We keep getting asked by film crews for a ducted cinelifter: a camera drone with guards round its propellers that can carry a proper cinema camera close to actors and indoors. It should lift 2 kg on 7 inch propellers, the size crews already carry. That 2 kg is a box camera (100 mm wide, 101 long, 1/4-20 and 3/8-16 threads in its base, battery slides on its back), a PL lens with its adapter, and a 130 x 88 x 26 mm video transmitter that has to move with the camera. Camera and transmitter run off the drone's pack. The crew sets the camera's tilt by hand before take-off, anywhere from level to 30 degrees up, and the same goes for our stock 19 mm pilot camera.

Ready to fly, I want 4.5 kg and a plan no bigger than 500 mm square for the case. It should hover for four minutes on about 1,300 W from a six-cell, 22.2 V pack. Keep the pack under 100 Wh so it can travel as hand luggage. If a motor quits, the pilot must still be able to bring it down under control. If it bumps a wall at walking pace, the blades mustn't touch anything. Rotor buzz mustn't show in the picture. Crews swap packs without tools and without touching the camera, and a dead motor gets changed without opening the body. Dry weather only.

We'll build about 40 a year. We're a small sheet-metal and machining shop with two people on assembly. We can't cut carbon laminate, and there's no money for moulds. Everything we make ourselves, so not the motors, electronics or bought hardware, should come in under 1,200 dollars a craft.

# The design

**What the brief turns into**

1. *Thrust and load cases.* A 28 mm stator motor on a 7 x 4 inch propeller gives about 19 N at its peak. Eight give 152 N, which is 3.4 g at the 4.5 kg target. The camera load with its cradle is 2.07 kg, so it presses on its mount with 70 N. Other cases are 19 N on each ring and 50 N from a hand rocking the battery plug; the printed socket mount has still to be worked out for that last one.

2. *Energy.* The hand-luggage limit sets the pack: 22.2 V x 4.5 Ah = 99.9 Wh.

**Getting the rotors into 500 mm**

3. *Four coaxial pairs.* Eight guarded rotors side by side around a body need three 200 mm rings in a row, or 600 mm. Four single rotors fit, but a lost motor then leaves a corner with no lift. Four pairs fit in 448 x 425 mm. The lower propellers work in the upper ones' wash, and the thrust this costs must be measured before release.

4. *Motors outside, propellers facing.* Upper motors hang from the top rings and lower ones stand on the bottom rings. The propellers sit 31 mm apart and the shaft tips 8 mm apart. Each pair fits in a cage 83 mm tall.

5. *Open cages, not duct walls.* A 1.5 mm nylon wall 83 mm high round a 188 mm bore weighs about 75 g, or 0.3 kg for four, and still needs rings to hold the motors. Posts at 1.6 g each do the guarding. Blade tips clear the rims by 5 mm. Fingers still fit between the posts, so beside actors each cage's sides need a removable screen, stiff and too fine for a fingertip; its weight and drag must be worked out, for near 75 g a cage it would undo this saving.

**Rings that serve eight places**

6. *Material.* Carbon is out, and phenolic laminate is several times softer than aluminium. Rings and middle rails are 3 mm 7075-T6. If the inboard spoke carried all the thrust alone, it would see 19 N x 90 mm / 12.2 mm³ = 140 MPa, against a yield near 500.

7. *One part number.* Posts stand at 40-degree steps, upper and lower tiers in turn, so one plate turned over fits all eight places. The cost aim decides this: one cutting file and one spare.

8. *Middle rails.* One rail per side guards the front and rear cages between the propellers and ties them together.

**A body around the battery**

9. *Pack in the middle.* The camera owns the top. The bottom deck is 19 mm above the ground, too low for a 40 mm pack. So the pack slides in from the tail between two 2.5 mm 6061 decks, 50 mm apart. Its tunnel is 43.6 mm high, which leaves 6.4 mm above for the 6 mm main leads.

10. *Boards beside it.* A four-channel speed controller lies on each side, near its four motors. Floor holes and slotted rear walls let air through, which dry-weather use allows. Walls are routed phenolic: light, insulating and not part of the main load path.

11. *Balance.* With the camera level, the payload's centre is about 54 mm ahead of the middle and the pack's 46 mm behind. (2.07 x 54 - 0.72 x 46) / 5.0 leaves the craft about 16 mm nose-heavy. The front pairs carry 57 % of the weight. Sliding the camera its full 12 mm aft takes off 5 mm of this.

**Holding the picture still**

12. *Tilt by clamp.* A powered gimbal adds mass for a motion nobody asked for. The camera plate hinges at the rear on two M4 screws. A 4 mm quadrant at 101 mm radius is squeezed between two blocks by a third. At 70 N, 85 mm ahead of the hinge with the camera level, the clamp must hold 59 N. With two faces at 0.2 friction that takes 150 N of squeeze, little for an M4. The slot's ends stop the tilt at 0 and 35 degrees.

13. *Uneven dampers.* With the camera level, the payload sits almost over the front one of four gel bushings. A soft 25 N/mm bushing there would sink 2.8 mm of its 4 mm at 70 N. A firm one, 120 N/mm, sinks 0.6. Together they give 195 N/mm under 2.35 kg, or 46 Hz in heave, well below the rotors' 200 Hz or so. A post and cap through each bushing keep the camera captive if the gel tears.

14. *Transmitter.* A printed cradle latches into the camera's battery slides, so it tilts with the camera.

15. *Pilot camera.* It swings between two nose cheeks on its side screws, 0 to 35 degrees, with curved slots as stops.

**Drives and current**

16. *Torque.* At 0.0073 N m/A, 25 A gives 0.18 N m lasting and 35 A gives 0.26 peak. Hover needs 6.1 N a motor, so about 0.26 x 6.1 / 19 = 0.08 N m. No gearing is needed, and two 6 x 13 x 5 bearings carry each shaft.

17. *Wiring.* Eight motors at peak draw 280 A. The battery plug takes 180 A lasting and 400 A peak. Its socket feeds each speed controller straight through an 8 AWG pair, so motor current stays off the distribution board. That small board carries a 12 V, 4 A converter for the camera, and passes fused pack voltage to the transmitter. Its fuse and plugs aren't drawn here. Motor leads run along the inboard spokes to 30 A plugs outside the bay.

**Making it, 40 a year**

- Rings, rails, decks, cheeks, damped plate, caps, camera plate and quadrant: laser-cut aluminium sheet, anodised black. All are flat, so there is no bending.
- Posts: 5 mm bright bar, sawn and tapped. Spacers and damper posts: parted from the same bar.
- Pivot and hinge blocks: milled from square bar.
- Walls and camera riser: routed phenolic, with cutter reliefs at the tabs.
- Tunnel, aerial holders and cradle: sintered PA12, since moulds are ruled out.
- Battery pad: laser-cut rubber.
- Distribution board: our own circuit board in FR4.
- Bought: motors, propellers, controllers, 12 V converter, video unit, receiver, pilot camera, aerials, plugs, gel bushings, feet, pack and strap.

**Putting it together**

1. Build each ring with its motor, propeller and tied leads.
2. Fit clinch nuts, receiver and speed controllers to the bottom deck. Bolt the lower rings under it and stand ten of the 14 body posts on it.
3. Drop in the tunnel, aerial holders and walls, and plug in the lower motors. Solder the heavy leads from above, then stack the other boards.
4. Add the nose and the middle rails.
5. Build the top deck with its mount and upper rings, and lower it on. Two posts enter funnels in the tunnel first.
6. Plug in the upper motors, fit the aerials, hang the camera on its three M4 screws, latch on the transmitter, mount the lens and slide in the pack.

For service, the cage's screen and bumper, neither drawn yet, must come off first. A lower ring then comes off from below with the bay shut. An upper ring has two screws whose heads lie under the top deck, hard to reach behind the propellers, so there the motor alone is changed: its four screws face outward, and at 34.5 mm tall it passes the 37 mm between ring and rail.

**Check against the brief**

The model below still lacks the cage screens and rim bumpers, and can't be released without them.

- Plan under 500 mm square: met without the bumpers, 448 x 425 mm over the guards; lens and aerials stay inside that at every tilt.
- 2 kg payload: to be tested. If wash costs a quarter of the thrust, 114 N remains for 49 N of weight.
- 4.5 kg take-off: missed. I estimate 5.0 kg before wiring; aluminium plates are the main reason. Screens and bumpers add to it. Ready-cut carbon plates would save only about 0.4 kg, too little alone. Question for the buyer: may the craft weigh more and hover for less, and shall we still price those plates?
- Four minutes at 1,300 W: missed. Ideal hover power is 690 W; at 46 % overall efficiency that is 1,500 W. Camera and transmitter take 57 W more, which leaves 3.4 minutes with an eighth of the pack in reserve, and less with wiring, screens and bumpers. At 4.5 kg it would need 1,500 x (4.5 / 5.0)^1.5 + 57 = 1,340 W and last 3.9 minutes; four minutes take about 4.4 kg. So this hangs on the weight, and on a guessed efficiency that a timed hover must confirm.
- Pack under 100 Wh: met, at 99.9.
- Payload fed from the pack: met. The camera is rated at 37 W, which a 12 V, 3 A converter would miss by 1 W; the 4 A one gives 48. The transmitter takes the pack's own voltage.
- Motor failure: to be tested. A front corner needs 14 N and its remaining motor gives 19 at peak, but only 19 x 25 / 35 = 13.6 N lasting. So its heating during the descent must be worked out, and yaw control must be proven.
- Safe close to actors: missed. Fingers reach the blades between the posts, and the screens that would stop them have still to be worked out for stiffness, weight and drag.
- Wall bump: missed on these figures. At 1.4 m/s there are 4.9 J to absorb. A lone lower rim is the weak spot, estimated to bend from about 230 N. Stopping at that force takes 4.9 J / 230 N = 21 mm, but the blades have 5, and nothing soft crushes that far within the 26 mm a side that the plan leaves. The cages need removable bumpers that share the blow between both rings, which makes it 4.9 J / 460 N = 11 mm at best; bump tests must show whether the rims need stiffening too.
- Tilt 0 to 30 degrees: met on both cameras, 0 to 35.
- Buzz in the picture: to be tested.
- Pack swap: met; one strap and one plug, no tools, and the pack leaves by the tail, below the camera's mount.
- Motor change with the body shut: met for the lower four. To be tested for the upper four, where the propeller comes off its shaft with only 1 mm to spare.
- 1,200 dollars: not costed; plates, prints, finishing and our own hours must be priced before release. The shared ring, flat plates, sawn posts and absence of moulds serve it.

Still open: the motors' lasting 200 A exceeds the battery plug's 180 A, and full throttle draws 280 A. The pack is empty in about 80 seconds at 200 A, but the plug's heating in that time must be worked out, or the flight controller set to limit the current. The pack has no fuse, because a trip would drop the craft. Nothing then breaks a short in the main leads, so their protection against chafing must be settled, and the buyer asked whether an unfused pack is allowed. The cradle's shoes must be tried against a real camera battery.

design.py (build123d, millimetres) builds the pieces and their assembly, and ends with product, the parts list, where each made piece names the folder of its shop programs. Its other words: bodies: what moves as one, the first standing still; joins: how the copies of a body hold; joints: a tree, each at 0 in the pose drawn; holds_by: the pair that keeps a setting, or hand, or load; stops: copies that meet at the end of a range; cables: drawn only; order: each copy with the way it comes from, and how far; show: about six seconds of the product at work; in_place: wound, tied or threaded where it sits; yearly: how many are made in a year; spec: the ratings, loads, sizes and flows of such a product; turn: leaves its place by turning; drives: what moves each axis; tools: tool points with their payload; balances: it walks, flies, swims or balances. Part 1 of 3:

FILE: design.py
"""The nose points to -y."""
from math import cos, sin, radians, sqrt, hypot

from build123d import *


# ---------------------------------------------------------------- stock and fasteners
THIN, MEDIUM, THICK = 2.5, 3, 4
M2_CLEAR, M3_CLEAR, M4_CLEAR = 2.2, 3.2, 4.2
M3, M3_CORE, M3_PITCH = 3, 2.5, 0.5
DRILL_POINT = 0.3                   # length of a 118 degree point, in diameters
CORNER = 1.3                        # least inside radius of a plate
TAB, TAB_PLAY, TAB_LEAD = 8, 0.4, 0.8       # tabs of the upright plates
NUT_H, NUT_FLATS, LOCK_NUT_H = 2.4, 5.5, 4  # ISO 4032 M3, ISO 10511 M3
CLINCH_D, CLINCH_H, CLINCH_HOLE = 6.3, 1.5, 4.2     # self-clinching nut M3

# ---------------------------------------------------------------- cages
ROTOR_X, ROTOR_Y = 124, 112.5       # rotor axes from the centre
RING_R, RIM_W, RING_T = 97, 6, MEDIUM       # middle of the rim, its width and thickness
HUB_D, HUB_HOLE = 30, 9
MOTOR_PCD = 19                      # standard foot of 28 mm motors, 4 x M3
MAIN_SPOKE, SIDE_SPOKE = (10, 8), (8, 5)    # width at the axis and at the rim
SPOKE_BLEND, HUB_BLEND = 4, 8
POST_STEP = 40                      # degrees from post to post, counted from the inboard spoke
UPPER_POSTS = [POST_STEP * n for n in (2, 4, 6)]
LOWER_POSTS = [POST_STEP * n for n in (3, 5, 7)]
EAR_ANGLE, EAR_D, ROOT_D = 25, 9, 11        # where a ring is bolted to its deck
RAIL_BLEND = 11
POST_D, POST_CHAMFER = 5, 0.3
CAGE_POST, BODY_POST, SPACER = 37, 50, 11
POST_THREAD, POST_DRILL = 8, 10.5

# ---------------------------------------------------------------- levels (undersides)
FOOT_D, Z_LOW_RING, FOOT_AT = 10, 5, 17     # a stick-on rubber foot beside each lower motor
Z_RAIL = Z_LOW_RING + RING_T + CAGE_POST
Z_TOP_RING = Z_RAIL + MEDIUM + CAGE_POST
Z_LOW_DECK = Z_LOW_RING + RING_T + SPACER
Z_BAY = Z_LOW_DECK + THIN
Z_TOP_DECK = Z_BAY + BODY_POST
Z_MID = Z_BAY + BODY_POST / 2

# ---------------------------------------------------------------- body
DECK_X, DECK_Y, DECK_BLEND = 97, 85, 3
NOSE_X, NOSE_Y = 16, 107
NOSE_POST, SIDE_POST = (13, -83), (92, 9)
TAIL_POST, STOP_POST = (29.6, 70.5), (18, -43)      # these hold the battery tunnel
WALL_AT = 101                       # from a rotor's axis to the middle of its wall
WALL_SIDE, WALL_NOSE, WALL_TAIL, WALL_TABS = 45, 54, 34, (-25, 30)      # along the wall, from the inboard spoke
CHEEK_FRONT, CHEEK_REAR, CHEEK_CHAMFER = -153, -87, (10, 13)
CHEEK_TAB_Y, CHEEK_TAB = -101, 6
CHEEK_SCREW_Y, CHEEK_SLOT, CHEEK_NUT_Z = -92, 8.5, 3        # a screw and a trapped nut draw each cheek onto the bottom deck
CHEEK_BARS, CHEEK_WEB, CHEEK_RIM = (-146, -126, -119, -97), 5, 8
CHEEK_HOLES_Y, CHEEK_HOLE_PITCH, CHEEK_HOLE_D = -110, 4.5, 2
PILOT_W, PILOT_Y, PILOT_TILT, PILOT_MAX = 19, -141, 10, 35      # 19 mm micro camera, M2 side screws
PILOT_ARM = 6.5                     # its second pair of screws runs in curved slots, which stop it
STACK_X, STACK_HOLES = 49, 30.5     # standard 30.5 mm board stacks
VENT_D, FLOOR_WINDOW, FLOOR_WINDOW_YS = 20, (36, 40), (-8, 46)
RECEIVER_AT = (14, -58)
SOCKET_AT, SOCKET = (108, 15), (20, 8)              # MR60 motor sockets on the walls, from the rotor's axis
SOCKET_IN, SOCKET_POLES, SOCKET_PLAY, PLUG_IN, PLUG_OUT = 7, 6, 1, 6, 8
VENTS, VENT_PITCH = 4, 10
GRIP = 0.06                         # interference of plugs in their sockets
OUTLET_X, OUTLET_PLAY, OUTLET_FLANGE = 80, 0.4, 1.2     # USB left and payload supply right, each trapped under the top deck
USB, USB_FLANGE, USB_DEEP = (11, 4.4), (14, 7), 12
OUTLET_D, OUTLET_FLATS, OUTLET_FLANGE_D, OUTLET_DEEP = 8.5, 7.5, 11, 16
Z_SHELF = Z_TOP_DECK - OUTLET_PLAY / 2 - OUTLET_FLANGE

# ---------------------------------------------------------------- battery and its tunnel
PACK, PACK_FRONT = (50, 164, 40), -36       # 6S 4500 mAh, 328 cm3
PACK_PLAY, PACK_HEADROOM, PAD_T = 0.8, 1.2, 2
TUNNEL_WALL, TUNNEL_SKIN, TUNNEL_END = 1.4, 1.2, 120
MOUTH_L, MOUTH_FLARE, SLEEVE_D = 5, 1.2, 8.6
THUMB_WINDOW, THUMB_WINDOW_Y, PAD_WINDOW = (30, 24), 99, 14
STRAP_W, STRAP_T, STRAP_BAR, STRAP_Y, STRAP_LUG = 16, 1.2, 4, 117, 3
MAIN, MAIN_POLES, MAIN_DEEP = (32, 28, 16), 15, 10          # QS10 battery socket
MAIN_Y, MAIN_RISE, MAIN_LEAN, MAIN_GRIP = 94, 9, 30, 20     # it leans up, so that its plug is gripped above the rings
MAIN_HOLES, MAIN_THREAD, MAIN_WALL, MAIN_PLAY = (5, 13), 6, 2.5, 0.3
NOTCH_Y, BRIDGE_T, BRIDGE_END = 60, 5, 110                  # the top deck is notched for the main leads
PACK_END = PACK_FRONT + PACK[1]
Z_PACK = Z_BAY + TUNNEL_SKIN
Z_ROOF = Z_PACK + PACK[2] + PACK_HEADROOM + TUNNEL_SKIN     # the main leads lie between this and the top deck
STRAP_RISE = PACK[2] / 2 + PACK_HEADROOM + TUNNEL_SKIN + MOUTH_FLARE + STRAP_T + STRAP_BAR / 2 + 0.4
MAIN_X = MAIN[0] / 2 + MAIN_PLAY + MAIN_WALL
MAIN_PLACE = Pos(0, MAIN_Y, Z_TOP_DECK + MAIN_RISE) * Rot(MAIN_LEAN, 0, 0)

# ---------------------------------------------------------------- boards
BOARD_T, BOARD_IN, BOARD_OUT, BOARD_Y = 2, 20.8, -19, 19    # the speed controller's motor pads stay in the open beside it
BOARD_INLET, INLET_HOLE = [(-16.5, -3), (-16.5, 3)], 1.5    # plus, minus; 18 AWG
BOARD_OUTLET, OUTLET_PLUG_H = (-2, -14), 16.5               # JST VH, four poles
CONVERTER, CONVERTER_Y = (18, 20, 8), 5                     # between the board's nuts, clear of their driver
ESC_H, CONTROLLER_H = 11, 8         # over their grommets
VIDEO_T, VIDEO_H = 1.6, 10          # its board, and over its heat sink
ESC_PADS = [(24, 7), (24, -7)]      # plus, minus
Z_ESC = Z_BAY + NUT_H
Z_VIDEO = Z_ESC + ESC_H + CONTROLLER_H
Z_BOARD = Z_ESC + ESC_H + NUT_H
LEAD_D, LEAD_PITCH = 6, 6.5         # 8 AWG, four side by side on the tunnel's roof

# ---------------------------------------------------------------- drives
BELL_D, MOTOR_H, SHAFT_TIP = 35, 19.5, 34.5
STATOR_D, STATOR_H, STATOR_Z, SLOTS, POLES, AIR_GAP = 28, 7, 7, 12, 14, 0.5
BEARING, BEARING_ZS, TUBE_D = (6, 13, 5), (2, 9), 15        # 686ZZ
FOOT_H, PROP_SHAFT = 4, 5           # M5 propeller shaft
PROP_HUB, PROP_HUB_H = 13, 7
BLADE = [(4, 8, 18, 3.4), (14, 11, 27, 2.6), (24, 16.5, 29, 2), (36, 19.5, 24, 1.7), (52, 18.5, 17, 1.4),
         (68, 14.5, 13.5, 1.1), (81, 10, 11, 0.9), (88.8, 5, 10, 0.7)]     # 7 x 4 inch: radius, chord, angle, thickness
TIE_AT, WIRE_D = 74, 2

# ---------------------------------------------------------------- camera mount
DAMPER_X, DAMPER_Y = 62, 50
GEL_D, GEL_NECK, GEL_UNDER, GEL_SQUEEZE, CAP_D = 16, 9, 4, 0.5, 20
# The front damper bears most of the payload, so it is firm (120 N/mm against 25), and its wider neck fits no other hole. Loaded, the
# plate rocks at 12 to 15 Hz, and its nose sinks 0.25 at rest and 0.8 at 3.4 g
FIRM_NECK = 10
Z_DAMPED = Z_TOP_DECK + THIN + GEL_UNDER
DAMPED_FRONT, DAMPED_LOBE, DAMPED_WINDOW = 79, 10, (40, 28)
DAMPED_EDGE = [(16, -DAMPED_FRONT), (29, -40), (27, -27), (50, -21), (DAMPER_X + DAMPED_LOBE, -7), (DAMPER_X + DAMPED_LOBE, 7),
               (50, 21), (36, 39), (24, 41), (8, DAMPER_Y + DAMPED_LOBE)]
BLOCK, BLOCK_ROUND, BLOCK_HOLES = (9.5, 15), 4, 9
BLOCK_AXIS, PLATE_LIFT = 11, 6.5    # the axis over the damped plate, where screws and key pass above the rings, and the camera plate over the axis
BLOCK_SET = 0.6                     # the fixed blocks slide across to meet what they clamp
BLOCK_THREAD, BLOCK_DRILL = 5.8, 7
HINGE_X, HINGE_Y = 36, 31           # the faces where blocks meet, and the axis
Z_HINGE = Z_DAMPED + MEDIUM + BLOCK_AXIS
TILT, TILT_MAX = 10, 35
CLAMP_R, QUADRANT_W, QUADRANT_SLOT = 101, 12, 4.4
QUADRANT_TAB_Y, QUADRANT_TAB, QUADRANT_SCREW_Y = -98.5, 7, -112     # from the hinge
DECK_SLOT, DECK_SLOT_Y = (25, 20), -69              # room in the top deck for the quadrant and the clamp blocks' screw heads
PLATE_NOSE, PLATE_SHOULDER, PLATE_REAR = (7, -131), (56, -47), 7.5
RISER, RISER_WINDOW, RISER_RIM = (64, 76, 5), 15, 6     # the camera is screwed through it to its plate
BALANCE = 12                        # the camera's travel aft

# ---------------------------------------------------------------- payload
CAMERA, CAMERA_FRONT, LENS_AXIS = (100, 101, 95), -108, 48
TRIPOD, TRIPOD_YS, TRIPOD_L, TRIPOD_PLAY = (6.35, 9.525), (36, 60), 15.9, 0.4       # 1/4-20 and 3/8-16, 5/8 long
RF_FLANGE, PL_FLANGE, PL_D, RF_D = 20, 52, 54, 54       # RF and PL mounts: from the sensor, and across
ADAPTER_L, LOCK_RING = PL_FLANGE - RF_FLANGE, 7         # the lock ring stands ahead of the PL flange
LENS_L, LENS_RIM, LENS_BARREL, GLASS_D = 85, 104, 79, 46
LENS_GEARS, GEAR_W, GEAR_D, GEAR_TEETH = (22, 51), 6, 84, 102
RADIO, RADIO_Z, RADIO_HOLES = (130, 26, 88), 48, (59, 11, 72)
CRADLE_DEEP, CRADLE_WALL = 24, 4
FINS, FIN_PITCH, FIN_T, FIN_KNEE, FIN_TOP = 14, 6.2, 3, 42, 71
CRADLE_X = (FIN_PITCH * (FINS - 1) + FIN_T) / 2
SHORT_FINS, CONTACTS, CONTACTS_AT = 4, (18, 10, 11), (-30, 51)      # they are cut through to clear the transmitter's contact block
SHOE, SHOE_X, SHOE_Z, SHOE_DROP, SHOE_PLAY = (32, 4, 50), 21, 61, 6.5, 0.2      # the camera's two BP-9 battery slides carry the cradle
SHOE_LUG, SHOE_LUG_PITCH, LATCH, LATCH_Z = (2.5, 2, 6), 38, (8, 0.6, 4), 80
EYE_AT, EYE_D, EYE_HOLE, EYE_H = (-77, 24, 49), 20, 12, 7
STUB_D, STUB_L, STUB_X, STUB_ZS = 13.5, 41, 47, (24, 62)
BNC_XS, POWER_X = (1, -49), -12
SMA, SMA_PITCH = 6.35, 0.706        # SMA, 1/4-36

# ---------------------------------------------------------------- aerials
HOLDER_BACK, HOLDER_FRONT, HOLDER_Y, HOLDER_PLAY = -6, 6, 13, 0.6   # from the side posts
SMA_AT, SMA_LEAN, SMA_WALL = (8, 2, 41), 45, 3
SHELF_T, SHELF_IN, SHELF_LIP = 9, 6.5, 12.5         # carries an outlet, and holds two walls upright against their root posts
SMA_FLATS, SMA_NUT, SMA_FACE, SMA_IN = 8, 2, 8, 5   # bulkhead nut, mating face above the holder, thread engaged
DIPOLE_AT, DIPOLE_HUB, DIPOLE_CLIP, DIPOLE_LEAD_Z = (22, -6, 12), 6, 26, 3.5
CLIP_WALL, TIE_W, TIE_T = 1.8, 3, 1                 # a cable tie draws each dipole against its clip
STALK_D, STALK = 5, [(0, 12), (0, 44), (-4, 80), (-15, 114), (-27, 138), (-36, 153)]
AERIAL_CAP = (19, 14)

SIDES = (1, -1)                                     # left, right
CORNERS = [(1, -1), (-1, -1), (1, 1), (-1, 1)]      # front left, front right, rear left, rear right
ROTORS = [(sx, sy, up) for up in (-1, 1) for sx, sy in CORNERS]     # the lower four, then the upper four
BLADE_ANGLES = [-53, 41, 19, 75, -9, -49, 0, 40]
FLIP = Rot(180, 0, 0)
LOW = (Align.CENTER, Align.CENTER, Align.MIN)
HIGH = (Align.CENTER, Align.CENTER, Align.MAX)


def polar(r, angle):
    return r * cos(radians(angle)), r * sin(radians(angle))


def arc(r, start, end, x=0):
    return Edge.make_three_point_arc(*[Vector(x, 0) + polar(r, a) for a in (start, (start + end) / 2, end)])


def inboard(sx, sy):
    """Direction of a corner's inboard spoke, in degrees."""
    return {(1, -1): 135, (-1, -1): 45, (1, 1): 225, (-1, 1): 315}[sx, sy]


def from_rotor(sx, sy, along, across=0):
    """A place along a corner's inboard spoke, and across it toward nose or tail."""
    return sx * (ROTOR_X - (along + across) / sqrt(2)), sy * (ROTOR_Y - (along - across) / sqrt(2))


def on_rim(sx, sy, angle):
    """A place on a corner's rim, so many degrees from the inboard spoke; the right side mirrors the left."""
    x, y = polar(RING_R, inboard(1, sy) + angle)
    return sx * (ROTOR_X + x), sy * ROTOR_Y + y


def pair(x, y):
    return [(x, y), (-x, y)]


def square(x, y, pitch):
    return [(x + i * pitch / 2, y + j * pitch / 2) for i in SIDES for j in SIDES]


def both_halves(half):
    return half + [(-x, y) for x, y in reversed(half)]


def near(sketch, points, reach=0.5):
    return [v for v in sketch.vertices() if any(hypot(v.X - x, v.Y - y) < reach for x, y in points)]


def on_circle(sketch, r, x=0, y=0):
    return [v for v in sketch.vertices() if abs(hypot(v.X - x, v.Y - y) - r) < 0.01]


EARS = [on_rim(sx, sy, a) for sx, sy in CORNERS for a in (-EAR_ANGLE, EAR_ANGLE)]
ROOTS = [on_rim(sx, sy, 0) for sx, sy in CORNERS]
STANDING_POSTS = [(sx * SIDE_POST[0], sy * SIDE_POST[1]) for sx, sy in CORNERS] + pair(*TAIL_POST)
HANGING_POSTS = pair(*NOSE_POST) + pair(*STOP_POST)
DAMPERS = pair(DAMPER_X, 0) + [(0, -DAMPER_Y), (0, DAMPER_Y)]
STACK_SCREWS = square(STACK_X, 0, STACK_HOLES) + square(-STACK_X, 0, STACK_HOLES)
CHEEK_X = (PILOT_W + THIN) / 2
CLAMP_Y = HINGE_Y - CLAMP_R
FIXED_BLOCKS = pair((THICK + BLOCK[0]) / 2, CLAMP_Y) + pair(HINGE_X - BLOCK[0] / 2, HINGE_Y)
TILTING_BLOCKS = pair(HINGE_X + BLOCK[0] / 2, 0)
RADIO_SCREWS = [(s * RADIO_HOLES[0], z) for s in SIDES for z in RADIO_HOLES[1:]]
SOFT_DAMPERS, FIRM_DAMPER = [p for p in DAMPERS if p[1] >= 0], (0, -DAMPER_Y)


def block_screws(blocks):
    return [(x, y + s * BLOCK_HOLES / 2) for x, y in blocks for s in SIDES]


# ================================================================ plates
def make_ring():
    """Rim, three spokes and motor hub. The inboard spoke lies along +x; turned over, one plate serves all eight places."""
    inner, outer = RING_R - RIM_W / 2, RING_R + RIM_W / 2
    ears = [polar(RING_R, a) for a in (-EAR_ANGLE, EAR_ANGLE)]
    with BuildPart() as ring:
        with BuildSketch() as plan:
            Circle(outer)
            with Locations((RING_R, 0)):
                Circle(ROOT_D / 2)
            Circle(inner, mode=Mode.SUBTRACT)
            Circle(HUB_D / 2)
            for angle, (root, tip) in ((0, MAIN_SPOKE), (120, SIDE_SPOKE), (240, SIDE_SPOKE)):
                Polygon((0, -root / 2), (RING_R, -tip / 2), (RING_R, tip / 2), (0, root / 2), align=None, rotation=angle)
            fillet(on_circle(plan, HUB_D / 2), HUB_BLEND)
            fillet(on_circle(plan, inner), SPOKE_BLEND)
            with Locations(*ears):
                Circle(EAR_D / 2)
            bosses = near(plan, ears + [(RING_R, 0)], ROOT_D / 2 + 0.01)
            fillet([v for v in bosses if min(abs(hypot(v.X, v.Y) - r) for r in (inner, outer)) < 0.01], SPOKE_BLEND)
            Circle(HUB_HOLE / 2, mode=Mode.SUBTRACT)
            with PolarLocations(MOTOR_PCD / 2, 4, 45):
                Circle(M3_CLEAR / 2, mode=Mode.SUBTRACT)
            with Locations(*ears, *[polar(RING_R, a) for a in [0] + UPPER_POSTS]):
                Circle(M3_CLEAR / 2, mode=Mode.SUBTRACT)
        extrude(amount=RING_T)
    return ring.part


def make_middle_rail():
    """Guards the front and rear cage of one side, and joins them by a pierced web."""
    first, last = UPPER_POSTS[0], LOWER_POSTS[-1]
    waist = on_rim(1, -1, last)
    with BuildPart() as rail:
        with BuildSketch() as plan:
            for sy in SIDES:
                SlotArc(Edge.make_three_point_arc(*[on_rim(1, sy, a) for a in (first, 180, last)]), RIM_W)
            with Locations((ROTOR_X + RING_R, 0)):
                Rectangle(RIM_W, 2 * ROTOR_Y)
            with Locations((waist[0], 0)):
                Rectangle(RIM_W, -2 * waist[1])
            window = plan.face().inner_wires()[0].vertices()
            fillet([v for v in window if v.X > ROTOR_X + RING_R - RIM_W], RAIL_BLEND)
            fillet([v for v in plan.face().inner_wires()[0].vertices() if v.X < waist[0] + RIM_W], SPOKE_BLEND)
            with Locations(*[on_rim(1, sy, a) for sy in SIDES for a in UPPER_POSTS + LOWER_POSTS]):
                Circle(M3_CLEAR / 2, mode=Mode.SUBTRACT)
        extrude(amount=MEDIUM)
    return rail.part


def deck_plan():
    """What both decks share: outline, post holes, slots for the tabs, and the motor sockets' openings."""
    scallop = RING_R - EAR_D / 2
    with BuildSketch() as plan:
        Polygon(*both_halves([(NOSE_X, -NOSE_Y), (NOSE_X, -DECK_Y), (DECK_X, -DECK_Y), (DECK_X, DECK_Y)]), align=None)
        with Locations(*[from_rotor(sx, sy, 0) for sx, sy in CORNERS]):
            Circle(scallop, mode=Mode.SUBTRACT)
        blended = near(plan, pair(NOSE_X, -DECK_Y))
        fillet([v for v in plan.vertices() if v not in blended], DECK_BLEND)
        fillet(near(plan, pair(NOSE_X, -DECK_Y)), HUB_BLEND)
        with Locations(*ROOTS, *STANDING_POSTS, *HANGING_POSTS):
            Circle(M3_CLEAR / 2, mode=Mode.SUBTRACT)
        for sx, sy in CORNERS:
            with Locations(*[from_rotor(sx, sy, WALL_AT, across) for across in WALL_TABS]):
                Rectangle(TAB + 2 * TAB_PLAY, THIN + TAB_PLAY, inboard(sx, sy) + 90, mode=Mode.SUBTRACT)
            with Locations(from_rotor(sx, sy, *SOCKET_AT)):
                SlotOverall(SOCKET[0] + SOCKET_PLAY, SOCKET[1] + SOCKET_PLAY, inboard(sx, sy) + 90, mode=Mode.SUBTRACT)
        with Locations(*pair(CHEEK_X, CHEEK_TAB_Y)):
            Rectangle(THIN + TAB_PLAY, CHEEK_TAB + TAB_PLAY, mode=Mode.SUBTRACT)
    return plan.sketch


def make_bottom_deck():
    outline = deck_plan()
    with BuildPart() as deck:
        with BuildSketch():
            add(outline)
            with Locations(*STACK_SCREWS, *pair(CHEEK_X, CHEEK_SCREW_Y)):
                Circle(M3_CLEAR / 2, mode=Mode.SUBTRACT)
            with Locations(*EARS):
                Circle(CLINCH_HOLE / 2, mode=Mode.SUBTRACT)
            with Locations(*pair(STACK_X, 0)):      # air to the boards
                Circle(VENT_D / 2, mode=Mode.SUBTRACT)
            with Locations(*[(0, y) for y in FLOOR_WINDOW_YS]):
                RectangleRounded(*FLOOR_WINDOW, HUB_BLEND, mode=Mode.SUBTRACT)
        extrude(amount=THIN)
    return deck.part


def make_top_deck():
    outline = deck_plan()
    with BuildPart() as deck:
        with BuildSketch():
            add(outline)
            with Locations(*DAMPERS, *EARS):
                Circle(M3_CLEAR / 2, mode=Mode.SUBTRACT)
            with Locations((0, DECK_SLOT_Y)):
                RectangleRounded(*DECK_SLOT, DECK_BLEND, mode=Mode.SUBTRACT)
            with Locations((0, DECK_Y)):
                RectangleRounded(2 * MAIN_X + 2 * SOCKET_PLAY, 2 * (DECK_Y - NOTCH_Y), CORNER, mode=Mode.SUBTRACT)
            with Locations((OUTLET_X, 0)):
                SlotOverall(USB[0] + SOCKET_PLAY, USB[1] + SOCKET_PLAY, 90, mode=Mode.SUBTRACT)
            with Locations((-OUTLET_X, 0)):
                Circle((OUTLET_D + SOCKET_PLAY) / 2, mode=Mode.SUBTRACT)
        extrude(amount=THIN)
    return deck.part


def tabbed(outline, places, length):
    """An upright plate's outline with chamfered tabs into both decks, relieved at their roots."""
    with BuildSketch() as plan:
        add(outline)
        with Locations(*[(x, 0) for x in places]):
            Rectangle(length, BODY_POST + 2 * THIN)
        chamfer([v for v in plan.vertices() if abs(v.Y) > BODY_POST / 2 + TAB_LEAD], TAB_LEAD)
        with Locations(*[(x + i * (length / 2 + CORNER), j * BODY_POST / 2) for x in places for i in SIDES for j in SIDES]):
            Circle(CORNER, mode=Mode.SUBTRACT)
    return plan.sketch


def wall_plan(end):
    with BuildSketch() as plan:
        with Locations(((end - WALL_SIDE) / 2, 0)):
            Rectangle(end + WALL_SIDE, BODY_POST)
    return tabbed(plan.sketch, WALL_TABS, TAB)


def make_front_wall():
    outline = wall_plan(WALL_NOSE)
    with BuildPart() as wall:
        extrude(outline, amount=THIN)
    return wall.part


def make_rear_wall():
    outline = wall_plan(WALL_TAIL)
    with BuildPart() as wall:
        with BuildSketch():
            add(outline)
            with GridLocations(VENT_PITCH, 0, VENTS, 1):    # vents
                SlotOverall(BODY_POST - 2 * CHEEK_RIM, POST_D, 90, mode=Mode.SUBTRACT)
        extrude(amount=THIN)
    return wall.part


def make_nose_cheek():
    """x is the craft's y, and y the height from the middle of the bay."""
    top, (run, rise), (a, b, c, d) = BODY_POST / 2, CHEEK_CHAMFER, CHEEK_BARS
    low, high, swing = CHEEK_WEB, top - CHEEK_RIM, PILOT_MAX / 2 - 2
    with BuildSketch() as blank:
        Polygon((CHEEK_REAR, -top), (CHEEK_REAR, top), (CHEEK_FRONT + run, top), (CHEEK_FRONT, top - rise),
                (CHEEK_FRONT, rise - top), (CHEEK_FRONT + run, -top), align=None)
        fillet([v for v in blank.vertices() if v.X < b], DECK_BLEND)
    outline = tabbed(blank.sketch, [CHEEK_TAB_Y], CHEEK_TAB)
    with BuildSketch() as windows:
        Polygon((a, low), (b, low), (b, high), (a + low, high), (a, high - low - 1), align=None)
        with Locations(((c + d) / 2, (low + high) / 2)):
            Rectangle(d - c, high - low)
        fillet(windows.vertices(), CORNER)
        mirror(about=Plane.XZ)
    with BuildPart() as cheek:
        with BuildSketch():
            add(outline)
            add(windows.sketch, mode=Mode.SUBTRACT)
            with Locations((PILOT_Y, 0)):
                Circle(M2_CLEAR / 2, mode=Mode.SUBTRACT)
            SlotArc(arc(PILOT_ARM, -swing, swing, PILOT_Y), 2 * CORNER, mode=Mode.SUBTRACT)
            with Locations((CHEEK_HOLES_Y, 0)), GridLocations(CHEEK_HOLE_PITCH, 0, 3, 1):
                Circle(CHEEK_HOLE_D / 2, mode=Mode.SUBTRACT)
            with Locations((CHEEK_SCREW_Y, -top)):
                Rectangle(M3_CLEAR, 2 * CHEEK_SLOT, mode=Mode.SUBTRACT)
            with Locations((CHEEK_SCREW_Y, CHEEK_NUT_Z - top)):
                Rectangle(NUT_FLATS + TAB_PLAY / 2, NUT_H + TAB_PLAY / 2, align=(Align.CENTER, Align.MIN), mode=Mode.SUBTRACT)
        extrude(amount=THIN)
    return cheek.part


def make_damped_plate():
    notch = CLAMP_Y + QUADRANT_W / 2 + 2 * CORNER + DAMPED_FRONT
    with BuildPart() as plate:
        with BuildSketch() as plan:
            Polygon(*both_halves(DAMPED_EDGE), align=None)
            fillet(near(plan, both_halves(DAMPED_EDGE[1:])), SPOKE_BLEND)
            fillet(near(plan, pair(*DAMPED_EDGE[0])), CORNER)
            with Locations((0, -DAMPED_FRONT)):     # the quadrant's way
                RectangleRounded(THICK + 1, 2 * notch, CORNER, mode=Mode.SUBTRACT)
            RectangleRounded(*DAMPED_WINDOW, DECK_BLEND, mode=Mode.SUBTRACT)
            with Locations(*SOFT_DAMPERS):
                Circle(GEL_NECK / 2, mode=Mode.SUBTRACT)
            with Locations(FIRM_DAMPER):
                Circle(FIRM_NECK / 2, mode=Mode.SUBTRACT)
            with Locations(*block_screws(FIXED_BLOCKS)):
                SlotCenterToCenter(BLOCK_SET, M3_CLEAR, mode=Mode.SUBTRACT)
        extrude(amount=MEDIUM)
    return plate.part


def make_damper_cap():
    with BuildPart() as cap:
        with BuildSketch():
            Circle(CAP_D / 2)
            Circle(M3_CLEAR / 2, mode=Mode.SUBTRACT)
        extrude(amount=THIN)
    return cap.part


def make_camera_plate():
    """y = 0 lies over the hinge."""
    with BuildPart() as plate:
        with BuildSketch() as plan:
            Polygon(*both_halves([PLATE_NOSE, PLATE_SHOULDER, (PLATE_SHOULDER[0], PLATE_REAR)]), align=None)
            fillet(plan.vertices(), DECK_BLEND)
            with Locations(*block_screws(TILTING_BLOCKS), (0, QUADRANT_SCREW_Y)):
                Circle(M3_CLEAR / 2, mode=Mode.SUBTRACT)
            with Locations((0, QUADRANT_TAB_Y)):
                Rectangle(THICK + TAB_PLAY, QUADRANT_TAB + TAB_PLAY, mode=Mode.SUBTRACT)
            for y, d in zip(TRIPOD_YS, TRIPOD):     # the camera slides here to balance
                with Locations((0, CAMERA_FRONT + y + BALANCE / 2)):
                    SlotCenterToCenter(BALANCE, d + TRIPOD_PLAY, 90, mode=Mode.SUBTRACT)
        extrude(amount=MEDIUM)
    return plate.part


def make_camera_riser():
    """y = 0 lies under the camera's front."""
    wide, long, high = RISER
    with BuildPart() as riser:
        with BuildSketch():
            RectangleRounded(wide, long, DECK_BLEND, align=(Align.CENTER, Align.MIN))
            with Locations(*pair((wide - RISER_WINDOW) / 2 - RISER_RIM, long / 2)):
                RectangleRounded(RISER_WINDOW, long - 2 * RISER_RIM, DECK_BLEND, mode=Mode.SUBTRACT)
            for y, d in zip(TRIPOD_YS, TRIPOD):
                with Locations((0, y)):
                    Circle((d + TRIPOD_PLAY) / 2, mode=Mode.SUBTRACT)
        extrude(amount=high)
    return riser.part


BARREL_D, BARREL_HOLE, BARREL_L, BARREL_Z = 6, 6.1, 6, PLATE_LIFT - 5.5     # the quadrant's barrel nut, above the hinge


def make_tilt_quadrant():
    """About the hinge, x rearward and y up. The ends of the curved slot stop the tilt."""
    inner, outer, nose = CLAMP_R - QUADRANT_W / 2, CLAMP_R + QUADRANT_W / 2, PLATE_NOSE[1] + 2
    knee = polar(outer, 187)
    with BuildPart() as quadrant:
        with BuildSketch() as side:
            SlotArc(arc(CLAMP_R, 180, 180 + TILT_MAX), QUADRANT_W)
            Polygon((nose, PLATE_LIFT), (nose, PLATE_LIFT / 2), knee, (-CLAMP_R, 0), (-inner, 0), (-inner, PLATE_LIFT), align=None)
            fillet(near(side, [knee, (nose, PLATE_LIFT / 2)]), SPOKE_BLEND)
            with Locations((QUADRANT_TAB_Y, PLATE_LIFT)):
                Rectangle(QUADRANT_TAB, 2 * MEDIUM)
            with Locations((QUADRANT_TAB_Y - QUADRANT_TAB / 2 - CORNER, PLATE_LIFT)):
                Circle(CORNER, mode=Mode.SUBTRACT)
            with Locations((QUADRANT_SCREW_Y, PLATE_LIFT)):
                SlotCenterToCenter(2 * (PLATE_LIFT - BARREL_Z), M3_CLEAR, 90, mode=Mode.SUBTRACT)
            with Locations((QUADRANT_SCREW_Y, BARREL_Z)):
                Circle(BARREL_HOLE / 2, mode=Mode.SUBTRACT)
            SlotArc(arc(CLAMP_R, 180, 180 + TILT_MAX), QUADRANT_SLOT, mode=Mode.SUBTRACT)
        extrude(amount=THICK)
    return quadrant.part


def make_battery_pad():     # cushions the pack's nose
    with BuildPart() as pad:
        with BuildSketch():
            RectangleRounded(PACK[0], PACK[2], DECK_BLEND)
        extrude(amount=PAD_T)
    return pad.part


def make_distribution_board():
    with BuildPart() as board:
        with BuildSketch():
            with Locations(((BOARD_IN + BOARD_OUT) / 2, 0)):
                Rectangle(BOARD_IN - BOARD_OUT, 2 * BOARD_Y)
            with Locations(*square(0, 0, STACK_HOLES)):
                Circle(M3_CLEAR / 2, mode=Mode.SUBTRACT)
            with Locations(*BOARD_INLET):
                Circle(INLET_HOLE / 2, mode=Mode.SUBTRACT)
        extrude(amount=BOARD_T)
    return board.part


# ================================================================ turned and milled pieces
def tapped_post(length):
    r, tip = POST_D / 2, POST_DRILL + DRILL_POINT * M3_CORE
    end = [(0, tip), (M3_CORE / 2, POST_DRILL), (M3_CORE / 2, POST_THREAD), (M3 / 2, POST_THREAD), (M3 / 2, 0),
           (r - POST_CHAMFER, 0), (r, POST_CHAMFER)]
    with BuildPart() as post:
        with BuildSketch(Plane.XZ):
            Polygon(*end, *[(x, length - z) for x, z in reversed(end)], align=None)
        revolve(axis=Axis.Z)
    return post.part


def make_cage_post():
    return tapped_post(CAGE_POST)


def make_body_post():
    return tapped_post(BODY_POST)


def short_pillar(bore):
    with BuildPart() as pillar:
        Cylinder(POST_D / 2, SPACER, align=LOW)
        chamfer(pillar.edges().filter_by(GeomType.CIRCLE), POST_CHAMFER / 2)
        Cylinder(bore / 2, SPACER, align=LOW, mode=Mode.SUBTRACT)
    return pillar.part


def make_spacer():
    return short_pillar(M3_CLEAR)


def make_damper_post():         # tapped through, so that the gel is changed with the bay shut
    return short_pillar(M3)


def eye_block(axis):
    with BuildPart() as block:
        with BuildSketch(Plane.YZ) as side:
            Rectangle(BLOCK[1], axis + BLOCK_ROUND, align=(Align.CENTER, Align.MIN))
            fillet(side.vertices().group_by(Axis.Y)[-1], BLOCK_ROUND)
            with Locations((0, axis)):
                Circle(M4_CLEAR / 2, mode=Mode.SUBTRACT)
        extrude(amount=BLOCK[0] / 2, both=True)
        with Locations(*block_screws([(0, 0)])):
            Cylinder(M3 / 2, BLOCK_THREAD, align=LOW, mode=Mode.SUBTRACT)
            Cylinder(M3_CORE / 2, BLOCK_DRILL, align=LOW, mode=Mode.SUBTRACT)
            with Locations((0, 0, BLOCK_DRILL)):
                Cone(M3_CORE / 2, 0, DRILL_POINT * M3_CORE, align=LOW, mode=Mode.SUBTRACT)
    return block.part


def make_pivot_block():
    """On the damped plate: two clamp the quadrant, and two carry the hinge."""
    return eye_block(BLOCK_AXIS)


def make_hinge_block():
    """Under the camera plate."""
    return eye_block(PLATE_LIFT)


# ================================================================ printed pieces
SMA_SEAT = Pos(*SMA_AT) * Rot(0, SMA_LEAN, 0)       # outer face of the holder's aerial boss
CLIP_R = DIPOLE_HUB / 2 + CLIP_WALL
TIE_R = (DIPOLE_HUB / 2 + CLIP_R) / 2
TIE_SEAT = Pos(DIPOLE_HUB / 2 - TIE_R, 0, -DIPOLE_CLIP / 2)     # from the top of the clip


SHELF_SEAT = Pos(OUTLET_X - SIDE_POST[0], 0, Z_SHELF - Z_BAY)


def aerial_holder():
    """For the left side: slides over both side posts, shuts the bay's side, and carries a video aerial and a dipole."""
    height, (x, y, z) = BODY_POST - HOLDER_PLAY / 2, DIPOLE_AT
    flank = ROTOR_X + ROTOR_Y - (WALL_AT + THIN / 2 + HOLDER_PLAY / 2) * sqrt(2) - OUTLET_X     # where the walls' inner faces would meet
    root = SIDE_POST[0] + HOLDER_BACK + 1 - OUTLET_X
    with BuildPart() as holder:
        with BuildSketch():
            with Locations(((HOLDER_BACK + HOLDER_FRONT) / 2, 0)):
                RectangleRounded(HOLDER_FRONT - HOLDER_BACK, 2 * HOLDER_Y, DECK_BLEND)
        extrude(amount=height)
        with BuildSketch(Plane(SHELF_SEAT)):
            Polygon((root, flank - root), (flank - SHELF_LIP, SHELF_LIP), (-SHELF_IN, SHELF_LIP - 3), (-SHELF_IN, 0), (root, 0), align=None)
            mirror(about=Plane.XZ)
        extrude(amount=-SHELF_T)
        with BuildSketch(Plane.XZ.offset(-y)):      # the dipole's arm
            Polygon((HOLDER_FRONT - 1, 2), (x - 6, z), (x, z), (x, z + DIPOLE_CLIP - 4), (HOLDER_FRONT - 1, z + DIPOLE_CLIP - 4), align=None)
        extrude(amount=2, both=True)
        with Locations((x, y, z)):
            Cylinder(CLIP_R, DIPOLE_CLIP, align=LOW)
            Cylinder((DIPOLE_HUB + HOLDER_PLAY) / 2, DIPOLE_CLIP, align=LOW, mode=Mode.SUBTRACT)
        with BuildSketch(Plane(Pos(x, y, z + DIPOLE_CLIP) * TIE_SEAT)):     # the tie's way, open to the dipole outboard
            Circle(TIE_R + 2 * TIE_T)
            Circle(TIE_R, mode=Mode.SUBTRACT)
            with Locations((-1, 0)):
                Rectangle(2 * CLIP_R, 2 * CLIP_R, align=(Align.MIN, Align.CENTER))
        extrude(amount=(TIE_W + HOLDER_PLAY) / 2, both=True, mode=Mode.SUBTRACT)
        with Locations(SMA_SEAT):
            Cylinder(6, 10, align=HIGH)
            Cylinder(6, 20, align=LOW, mode=Mode.SUBTRACT)
            Cylinder((SMA + HOLDER_PLAY) / 2, SMA_WALL, align=HIGH, mode=Mode.SUBTRACT)
        with BuildSketch(Plane(SMA_SEAT).offset(-SMA_WALL)):    # keeps the socket's hexagon from turning
            RegularPolygon((SMA_FLATS + HOLDER_PLAY) / 2, 6, major_radius=False)
        extrude(amount=-30, mode=Mode.SUBTRACT)
        with Locations((0, SIDE_POST[1]), (0, -SIDE_POST[1])):
            Cylinder((POST_D + HOLDER_PLAY) / 2, height, align=LOW, mode=Mode.SUBTRACT)
        with Locations(Pos(0, -2, DIPOLE_LEAD_Z) * Rot(0, 90, 0)):      # the dipole's lead
            Cylinder(2, 2 * HOLDER_Y, mode=Mode.SUBTRACT)
    return holder.part


def make_left_aerial_holder():
    blank = aerial_holder()
    with BuildPart() as holder:
        add(blank)
        with BuildSketch(Plane(SHELF_SEAT)):
            SlotOverall(USB[0] + OUTLET_PLAY, USB[1] + OUTLET_PLAY, 90)
        extrude(amount=-SHELF_T, mode=Mode.SUBTRACT)
    return holder.part


def make_right_aerial_holder():
    blank = aerial_holder()
    with BuildPart() as holder:
        add(blank)
        with BuildSketch(Plane(SHELF_SEAT)):
            Circle((OUTLET_D + OUTLET_PLAY) / 2)
            Rectangle(OUTLET_FLATS + OUTLET_PLAY, OUTLET_FLANGE_D, mode=Mode.INTERSECT)
        extrude(amount=-SHELF_T, mode=Mode.SUBTRACT)
        mirror(about=Plane.YZ, mode=Mode.REPLACE)
    return holder.part


def make_battery_tunnel():
    """Guides the pack, parts it from boards, leads and propellers, and carries the battery socket."""
    wide, high, front = PACK[0] + 2 * PACK_PLAY, PACK[2] + PACK_HEADROOM, PACK_FRONT - PAD_T
    middle, z_bar, z_deck = Z_PACK + high / 2, Z_PACK + PACK[2] / 2, Z_TOP_DECK + THIN
    outside, top = (wide + 2 * TUNNEL_WALL, high + 2 * TUNNEL_SKIN), MAIN[2] / 2 + MAIN_WALL
    sleeve_end, posts, post_h = MAIN[1] - MAIN_DEEP / 2, pair(*TAIL_POST) + pair(*STOP_POST), BODY_POST - HOLDER_PLAY / 2

    def across(y):
        return Plane((0, y, middle), x_dir=(1, 0, 0), z_dir=(0, -1, 0))

    def on_socket(y, z):
        return tuple((MAIN_PLACE * Pos(0, y, z)).position)[1:]

    with BuildPart() as tunnel:
        with BuildSketch(across(TUNNEL_END)):
            RectangleRounded(*outside, TUNNEL_SKIN)
        extrude(amount=TUNNEL_END - front + TUNNEL_WALL)
        with BuildSketch(across(TUNNEL_END)):       # collar of the mouth
            RectangleRounded(outside[0] + 2 * MOUTH_FLARE, outside[1] + 2 * MOUTH_FLARE, 2 * TUNNEL_SKIN)
        extrude(amount=MOUTH_L)
        with Locations((0, (DECK_Y + 1 + BRIDGE_END) / 2, Z_ROOF - TUNNEL_SKIN)):       # the bridge takes the plug's forces to the side walls
            Box(outside[0], BRIDGE_END - DECK_Y - 1, BRIDGE_T, align=LOW)
        with BuildSketch(Plane.YZ):                 # the socket's sleeve, and the cheeks that line the deck's notch
            lip = NOTCH_Y + SOCKET_PLAY
            Polygon((lip, Z_ROOF), (BRIDGE_END, Z_ROOF), (BRIDGE_END, Z_TOP_DECK), on_socket(sleeve_end, -top), on_socket(sleeve_end, top),
                    on_socket(-MAIN_WALL, top), (TAIL_POST[1], z_deck), (lip, z_deck), align=None)
        extrude(amount=MAIN_X, both=True)
        with BuildSketch(Plane.YZ):                 # the leads' way
            Polygon((NOTCH_Y, Z_ROOF), (DECK_Y + 1, Z_ROOF), (DECK_Y + 1, Z_ROOF - TUNNEL_SKIN + BRIDGE_T), on_socket(-MAIN_WALL, -top),
                    on_socket(-MAIN_WALL, top + 1), (lip + MAIN_WALL, z_deck + BRIDGE_T), (lip + MAIN_WALL, Z_TOP_DECK), (NOTCH_Y, Z_TOP_DECK), align=None)
        extrude(amount=MAIN_X - MAIN_WALL, both=True, mode=Mode.SUBTRACT)
        with Locations(MAIN_PLACE):
            with Locations((0, MAIN[1] / 2, -MAIN_PLAY / 2)):
                Box(MAIN[0] + 2 * MAIN_PLAY, MAIN[1], MAIN[2] + MAIN_PLAY, mode=Mode.SUBTRACT)
            Box(MAIN[0] - 3, 4 * MAIN_WALL, MAIN[2], mode=Mode.SUBTRACT)
            with Locations(*[(0, y, 0) for y in MAIN_HOLES]):
                Cylinder(M3_CLEAR / 2 + 0.1, MAIN[2], align=LOW, mode=Mode.SUBTRACT)
        with Locations(*[(x, y, Z_BAY) for x, y in posts]):
            Cylinder(SLEEVE_D / 2, post_h, align=LOW)
        with Locations(*[(s * (STRAP_W + STRAP_LUG + 1) / 2, STRAP_Y, z_bar) for s in SIDES]):       # lugs and bars for the strap
            Box(STRAP_LUG, 2 * (TUNNEL_END - STRAP_Y), 2 * STRAP_RISE + STRAP_BAR + 2)
        with Locations(*[Pos(0, STRAP_Y, z_bar + s * STRAP_RISE) * Rot(0, 90, 0) for s in SIDES]):
            Cylinder(STRAP_BAR / 2, STRAP_W + STRAP_LUG)
        with BuildSketch(across(TUNNEL_END)):
            Rectangle(wide, high)
        extrude(amount=TUNNEL_END - front, mode=Mode.SUBTRACT)
        with BuildSketch(across(TUNNEL_END)):
            Rectangle(wide + 2 * MOUTH_FLARE, high + 2 * MOUTH_FLARE)
        with BuildSketch(across(TUNNEL_END - MOUTH_L)):
            Rectangle(wide, high)
        loft(mode=Mode.SUBTRACT)
        with Locations(*[(x, y, Z_BAY) for x, y in posts]):
            Cylinder((POST_D + HOLDER_PLAY) / 2, post_h, align=LOW, mode=Mode.SUBTRACT)
        with Locations(*[(x, y, Z_BAY + post_h) for x, y in pair(*STOP_POST)]):     # these two pilot the top half
            Cone(POST_D / 2, SLEEVE_D / 2 - 0.8, 3, align=HIGH, mode=Mode.SUBTRACT)
        with BuildSketch(Plane.XY.offset(Z_BAY)), Locations((0, THUMB_WINDOW_Y)):   # a thumb starts the pack aft here
            RectangleRounded(*THUMB_WINDOW, HUB_BLEND)
        extrude(amount=TUNNEL_SKIN, mode=Mode.SUBTRACT)
        with Locations((0, front + PAD_WINDOW / 2, Z_ROOF)):                        # the pad goes in here
            Box(wide, PAD_WINDOW, TUNNEL_SKIN, align=HIGH, mode=Mode.SUBTRACT)
    return tunnel.part


def shoes(play=0, drop=0):
    """Two battery shoes ahead of y = 0, with z from the camera's base; with play and drop, the slides that take them."""
    (wide, deep, high), (out, thick, long) = SHOE, SHOE_LUG
    with BuildPart() as part:
        with Locations(*[(x, -(deep + play) / 2, SHOE_Z + drop / 2) for x, y in pair(SHOE_X, 0)]):
            Box(wide + 2 * play, deep + play, high + drop)
            with Locations(*[(0, (thick - deep) / 2, s * SHOE_LUG_PITCH / 2) for s in SIDES]):
                Box(wide + 2 * (out + play), thick + play, long + drop + 2 * play)
            if drop:        # where the lugs go in
                with Locations(*[(0, 0, (s * SHOE_LUG_PITCH + drop) / 2) for s in SIDES]):
                    Box(wide + 2 * (out + play), deep + play, long + 2 * play)
        with Locations(*[(x, -deep - play, LATCH_Z) for x, y in pair(SHOE_X, 0)]):      # the camera's sprung latch, and its notch in the shoe
            size = (LATCH[0], 2 * (LATCH[1] + play), LATCH[2]) if drop else (LATCH[0] + 1, 2 * LATCH[1] + 1, LATCH[2] + SHOE_PLAY)
            Box(*size, mode=Mode.SUBTRACT)
    return part.part


def make_transmitter_cradle():
    """Between the camera's back (y = 0) and the transmitter; air rises between its fins."""
    ear_x, ear_low, ear_high = RADIO_HOLES
    ear_r, back, foot = 5.5, CRADLE_DEEP - CRADLE_WALL, ear_low - 5.5
    heel, feet = SHOE_Z - SHOE[2] / 2 - RADIO_Z, shoes()
    with BuildPart() as cradle:
        with BuildSketch(Plane.XZ.offset(-CRADLE_DEEP)):
            with Locations((0, (ear_low + ear_high) / 2)):
                RectangleRounded(2 * (ear_x + ear_r), ear_high - ear_low + 2 * ear_r, ear_r)
                with Locations(*pair(ear_x + 12, 0)):
                    Circle(26, mode=Mode.SUBTRACT)
                Rectangle(2 * CRADLE_X, ear_high - ear_low - 2 * ear_r, mode=Mode.SUBTRACT)
            with Locations((0, ear_high + ear_r)):
                Rectangle(2 * (ear_x - ear_r - 2), 2 * (ear_high + ear_r - FIN_TOP), mode=Mode.SUBTRACT)
        extrude(amount=CRADLE_WALL)
        with BuildSketch(*[Plane.YZ.offset((n - (FINS - 1) / 2) * FIN_PITCH) for n in range(FINS)]):
            Polygon((0, foot), (CRADLE_DEEP, foot), (CRADLE_DEEP, FIN_TOP), (back - 2, FIN_TOP), (0, FIN_KNEE), align=None)
        extrude(amount=FIN_T / 2, both=True)
        with Locations(((SHORT_FINS - FINS) * FIN_PITCH / 2, CRADLE_DEEP / 2, CONTACTS_AT[1])):
            Box((SHORT_FINS - 1) * FIN_PITCH + FIN_T, CRADLE_DEEP, CONTACTS[2] + 3, mode=Mode.SUBTRACT)
        with Locations((0, MEDIUM / 2, (heel + FIN_KNEE) / 2)):
            Box(2 * CRADLE_X, MEDIUM, FIN_KNEE - heel)
        with Locations((0, 0, -RADIO_Z)):
            add(feet)
        with BuildSketch(Plane.XZ.offset(-CRADLE_DEEP)):        # the eye's strut
            x, z = EYE_AT[0] + EYE_HOLE / 2, EYE_AT[2]
            Polygon((-CRADLE_X, z - 29), (x, z - 9), (x, z), (x + 4, z), (x + 9, z - 7), (-CRADLE_X, z - 11), align=None)
        extrude(amount=2 * CRADLE_WALL)
        with Locations(EYE_AT):
            Cylinder(EYE_D / 2, EYE_H)
            Cylinder(EYE_HOLE / 2, EYE_H, mode=Mode.SUBTRACT)
        with BuildSketch(Plane.XZ):
            with Locations(*RADIO_SCREWS):
                Circle(1.7)
        extrude(amount=-CRADLE_DEEP, mode=Mode.SUBTRACT)
    return cradle.part


# ================================================================ bought: fasteners
def turned(profile):
    with BuildPart() as part:
        with BuildSketch(Plane.XZ):
            Polygon(*profile, align=None)
        revolve(axis=Axis.Z)
    return part.part


def make_button_screw(d, length):
    """ISO 7380, or ASME B18.3 in inch sizes."""
    head, high, key = {3: (5.7, 1.65, 2), TRIPOD[0]: (11.1, 3.35, 4), TRIPOD[1]: (16.7, 5.05, 5.6)}[d]
    with BuildPart() as screw:
        with BuildSketch(Plane.XZ):
            with BuildLine():
                Polyline((0.4 * d, high), (0, high), (0, -length), (d / 2, -length), (d / 2, 0), (head / 2, 0), (head / 2, 0.15 * high))
                RadiusArc((head / 2, 0.15 * high), (0.4 * d, high), -0.6 * head)
            make_face()
        revolve(axis=Axis.Z)
        with BuildSketch(Plane.XY.offset(high)):
            RegularPolygon(key / 2, 6, major_radius=False)
        extrude(amount=-0.6 * high, mode=Mode.SUBTRACT)
    return screw.part

def make_cap_screw(d, length):
    """ISO 4762."""
    head, key = {2: (3.8, 1.5), 3: (5.5, 2.5), 4: (7, 3)}[d]
    with BuildPart() as screw:
        Cylinder(head / 2, d, align=LOW)
        chamfer(screw.edges().sort_by(Axis.Z)[-1], d / 10)
        Cylinder(d / 2, length, align=HIGH)
        with BuildSketch(Plane.XY.offset(d)):
            RegularPolygon(key / 2, 6, major_radius=False)
        extrude(amount=-0.55 * d, mode=Mode.SUBTRACT)
    return screw.part


def make_nut(d, locking=True):
    """ISO 10511, or ISO 4032 without its collar."""
    flats, hexagon, high = {3: (NUT_FLATS, NUT_H, LOCK_NUT_H), 4: (7, 3.2, 5), 5: (8, 4.7, 6.2)}[d]
    with BuildPart() as nut:
        with BuildSketch():
            RegularPolygon(flats / 2, 6, major_radius=False)
        extrude(amount=hexagon)
        if locking:
            with Locations((0, 0, hexagon)):
                Cone(0.47 * flats, 0.4 * flats, high - hexagon, align=LOW)
        Cylinder(d / 2, high, align=LOW, mode=Mode.SUBTRACT)
    return nut.part


def make_barrel_nut():
    with BuildPart() as nut:
        Cylinder(BARREL_D / 2, BARREL_L, rotation=(0, 90, 0))
        Cylinder(M3 / 2, BARREL_D, mode=Mode.SUBTRACT)
    return nut.part


def make_clinch_nut():
    return turned([(M3 / 2, -0.9), (CLINCH_HOLE / 2, -0.9), (CLINCH_HOLE / 2, 0), (CLINCH_D / 2, 0), (CLINCH_D / 2, CLINCH_H), (M3 / 2, CLINCH_H)])


def make_foot():
    return turned([(0, 0), (0, -Z_LOW_RING), (FOOT_D / 2 - 0.8, -Z_LOW_RING), (FOOT_D / 2, 0)])


# ================================================================ bought: motor, 2807, 12 slots, 14 poles (foot on z = 0, leads along +x)
def make_motor_base():
    with BuildPart() as base:
        with BuildSketch():
            Circle(TUBE_D / 2 + 1)
            for angle in (45, 135):
                SlotCenterToCenter(MOTOR_PCD + 2, 6.5, angle)
            with Locations((12, 0)):        # sleeve over the leads
                Rectangle(14, 7.5)
            with PolarLocations(MOTOR_PCD / 2, 4, 45):
                Circle(M3 / 2, mode=Mode.SUBTRACT)
        extrude(amount=FOOT_H)
        Cylinder(TUBE_D / 2, STATOR_Z + STATOR_H, align=LOW)
        Cylinder(BEARING[1] / 2 - 1, MOTOR_H, align=LOW, mode=Mode.SUBTRACT)
        with Locations(*[(0, 0, z) for z in BEARING_ZS]):
            Cylinder(BEARING[1] / 2, BEARING[2], align=LOW, mode=Mode.SUBTRACT)
    return base.part


TOOTH_W, YOKE_D, SHOE_T = 2, 17.5, 1


def make_motor_stator():
    with BuildPart() as stator:
        with BuildSketch(Plane.XY.offset(STATOR_Z)):
            Circle(STATOR_D / 2)
            Circle(STATOR_D / 2 - SHOE_T, mode=Mode.SUBTRACT)
            with PolarLocations(STATOR_D / 2, SLOTS, 180 / SLOTS):
                Rectangle(3 * SHOE_T, 1.5, mode=Mode.SUBTRACT)
            with PolarLocations((STATOR_D + TUBE_D) / 4, SLOTS):
                Rectangle((STATOR_D - TUBE_D) / 2 - SHOE_T, TOOTH_W)
            Circle(YOKE_D / 2)
            Circle(TUBE_D / 2, mode=Mode.SUBTRACT)
        extrude(amount=STATOR_H)
    return stator.part


def make_motor_winding():
    inner, outer = YOKE_D / 2, STATOR_D / 2 - SHOE_T - 0.3
    with BuildPart() as winding:
        with BuildSketch(*[Plane(Rot(0, 0, 360 * n / SLOTS) * Pos(inner, 0, STATOR_Z + STATOR_H / 2) * Rot(0, 90, 0)) for n in range(SLOTS)]):
            SlotOverall(STATOR_H + 4.4, 4.4)
            Rectangle(STATOR_H, TOOTH_W, mode=Mode.SUBTRACT)
        extrude(amount=outer - inner)
        with BuildSketch(Plane.XY.offset(STATOR_Z - 1.5)):      # the coils' interconnections
            Circle(inner + 0.8)
            Circle(TUBE_D / 2, mode=Mode.SUBTRACT)
        extrude(amount=1)
    return winding.part


def make_motor_bearing():
    bore, outside, wide = BEARING
    return turned([(bore / 2, 0), (outside / 2, 0), (outside / 2, wide), (outside / 2 - 1, wide), (outside / 2 - 1, wide - 0.3),
                   (bore / 2 + 1, wide - 0.3), (bore / 2 + 1, wide), (bore / 2, wide)])


FLUX_T = 1.2


def make_motor_bell():
    r, skirt, shoulder = BELL_D / 2, STATOR_Z - 1, STATOR_Z + STATOR_H + 2
    with BuildPart() as bell:
        with BuildSketch(Plane.XZ):
            Polygon((BEARING[0] / 2, shoulder - 2), (4, shoulder - 2), (4, shoulder + 1), (r - 3, shoulder + 1), (r - FLUX_T, shoulder - 1),
                    (r - FLUX_T, skirt), (r, skirt), (r, shoulder), (r - 2, shoulder + 2), (PROP_HUB / 2, MOTOR_H - 0.5),
                    (PROP_HUB / 2, MOTOR_H), (BEARING[0] / 2, MOTOR_H), align=None)
        revolve(axis=Axis.Z)
        with BuildSketch(Plane.XY.offset(shoulder - 1)):        # windows between six spokes
            Circle(r - 2.2)
            Circle(PROP_HUB / 2 + 0.5, mode=Mode.SUBTRACT)
            for angle in (0, 60, 120):
                Rectangle(BELL_D, 2, angle, mode=Mode.SUBTRACT)
        extrude(amount=MOTOR_H, mode=Mode.SUBTRACT)
    return bell.part


def make_motor_magnets():
    outer = BELL_D / 2 - FLUX_T
    with BuildPart() as magnets:
        with BuildSketch(Plane.XY.offset(STATOR_Z - 0.5)):
            Circle(outer)
            Circle(STATOR_D / 2 + AIR_GAP, mode=Mode.SUBTRACT)
            with PolarLocations(outer - 1.3, POLES):
                Rectangle(2, 1.2, mode=Mode.SUBTRACT)
        extrude(amount=STATOR_H + 1)
    return magnets.part


def make_motor_shaft():
    """With the retainer under the lower bearing, which takes the thrust."""
    r, seat = BEARING[0] / 2, BEARING_ZS[0]
    return turned([(0, seat - 1.5), (r + 0.9, seat - 1.5), (r + 0.9, seat), (r, seat), (r, MOTOR_H), (PROP_SHAFT / 2, MOTOR_H),
                   (PROP_SHAFT / 2, SHAFT_TIP - 0.5), (PROP_SHAFT / 2 - 0.5, SHAFT_TIP), (0, SHAFT_TIP)])


def make_propeller(hand):
    """Three twisted, cambered blades that lift along +z; hand 1 turns anticlockwise seen from above."""
    with BuildPart() as blade:
        for r, chord, angle, thick in BLADE:
            with BuildSketch(Plane.YZ.offset(r)):
                with BuildLine(Pos(0, PROP_HUB_H / 2) * Rot(0, 0, hand * angle)):
                    lead, trail = (hand * 0.45 * chord, 0), (-hand * 0.55 * chord, 0)
                    camber = 0.03 * chord
                    Spline(lead, (hand * 0.2 * chord, camber + thick / 2), (-hand * 0.2 * chord, camber + thick / 3), trail)
                    Spline(trail, (-hand * 0.2 * chord, camber - thick / 3), (hand * 0.2 * chord, camber - thick / 2), lead)
                make_face()
        loft()
    with BuildPart() as propeller:
        Cylinder(PROP_HUB / 2, PROP_HUB_H, align=LOW)
        with PolarLocations(0, 3):
            add(blade.part)
        Cylinder(PROP_SHAFT / 2 + 0.02, PROP_HUB_H, align=LOW, mode=Mode.SUBTRACT)
    return propeller.part


def make_cable_tie():
    """Round the inboard spoke (below z = 0) and the motor's three leads (above it)."""
    wide = MAIN_SPOKE[0] + (MAIN_SPOKE[1] - MAIN_SPOKE[0]) * (TIE_AT - 1.5) / RING_R
    with BuildPart() as tie:
        with BuildSketch(Plane.YZ):
            with Locations((0, (WIRE_D + 0.4 - RING_T) / 2)):
                RectangleRounded(wide + 2, RING_T + WIRE_D + 2.4, 1)
                Rectangle(wide, RING_T + WIRE_D + 0.4, mode=Mode.SUBTRACT)
        extrude(amount=1.5, both=True)
        with Locations((0, wide / 2 + 2.5, -RING_T + 0.5)):
            Box(4.5, 4, 5)
    return tie.part


# ================================================================ bought: electrics
def make_motor_socket():        # the deck's outer face is z = 0
    with BuildPart() as socket:
        with BuildSketch():
            SlotOverall(*SOCKET, 90)
        extrude(amount=-THIN - SOCKET_IN)
        chamfer(socket.edges().group_by(Axis.Z)[-1], TAB_LEAD / 2)
        with BuildSketch(Plane.XY.offset(-THIN)):       # its foot on the wall
            Rectangle(SOCKET_AT[0] - WALL_AT - THIN / 2, SOCKET[0] - SOCKET[1], align=(Align.MAX, Align.CENTER))
        extrude(amount=-SOCKET_IN)
        with BuildSketch():
            SlotOverall(SOCKET[0] - 1.6, SOCKET[1] - 1.6, 90)
        extrude(amount=-PLUG_IN, mode=Mode.SUBTRACT)
    return socket.part


def make_motor_plug():
    with BuildPart() as plug:
        with BuildSketch():
            SlotOverall(*SOCKET, 90)
        extrude(amount=PLUG_OUT)
        with BuildSketch():
            SlotOverall(SOCKET[0] - 1.6 + GRIP, SOCKET[1] - 1.6 + GRIP, 90)
        extrude(amount=-PLUG_IN)
    return plug.part


def make_usb_socket():          # its flange rests on z = 0
    mouth = Z_TOP_DECK + THIN - Z_SHELF
    with BuildPart() as socket:
        with BuildSketch(Plane.XY.offset(mouth)):
            SlotOverall(*USB, 90)
        extrude(amount=-USB_DEEP)
        with BuildSketch():
            SlotOverall(*USB_FLANGE, 90)
        extrude(amount=OUTLET_FLANGE)
        with BuildSketch(Plane.XY.offset(mouth)):
            SlotOverall(8.4, 2.6, 90)                   # USB type C
        extrude(amount=-6.2, mode=Mode.SUBTRACT)
    return socket.part


def make_payload_socket():      # its flange rests on z = 0
    mouth = Z_TOP_DECK + THIN - Z_SHELF
    with BuildPart() as socket:
        with BuildSketch():
            Circle(OUTLET_D / 2)
            Rectangle(OUTLET_FLATS, OUTLET_D, mode=Mode.INTERSECT)
        extrude(amount=mouth - OUTLET_DEEP)
        Cylinder(OUTLET_FLANGE_D / 2, OUTLET_FLANGE, align=LOW)
        Cylinder(OUTLET_D / 2, mouth, align=LOW)
        with Locations((0, 0, mouth)):
            Cylinder(3, PLUG_IN, align=HIGH, mode=Mode.SUBTRACT)
    return socket.part


PAYLOAD_PLUG_L = 30


def make_payload_plug():
    return turned([(0, -PLUG_IN), (3 + GRIP / 2, -PLUG_IN), (3 + GRIP / 2, 0), (OUTLET_D / 2, 0), (OUTLET_D / 2, PAYLOAD_PLUG_L - 4), (3.5, PAYLOAD_PLUG_L), (0, PAYLOAD_PLUG_L)])


ESC, ESC_TOP, PHASE_PITCH = (41, 46), 6, 4
ESC_CAN, ESC_CAN_X, ESC_SOCKET_X = (10, 20), 30.5, -15
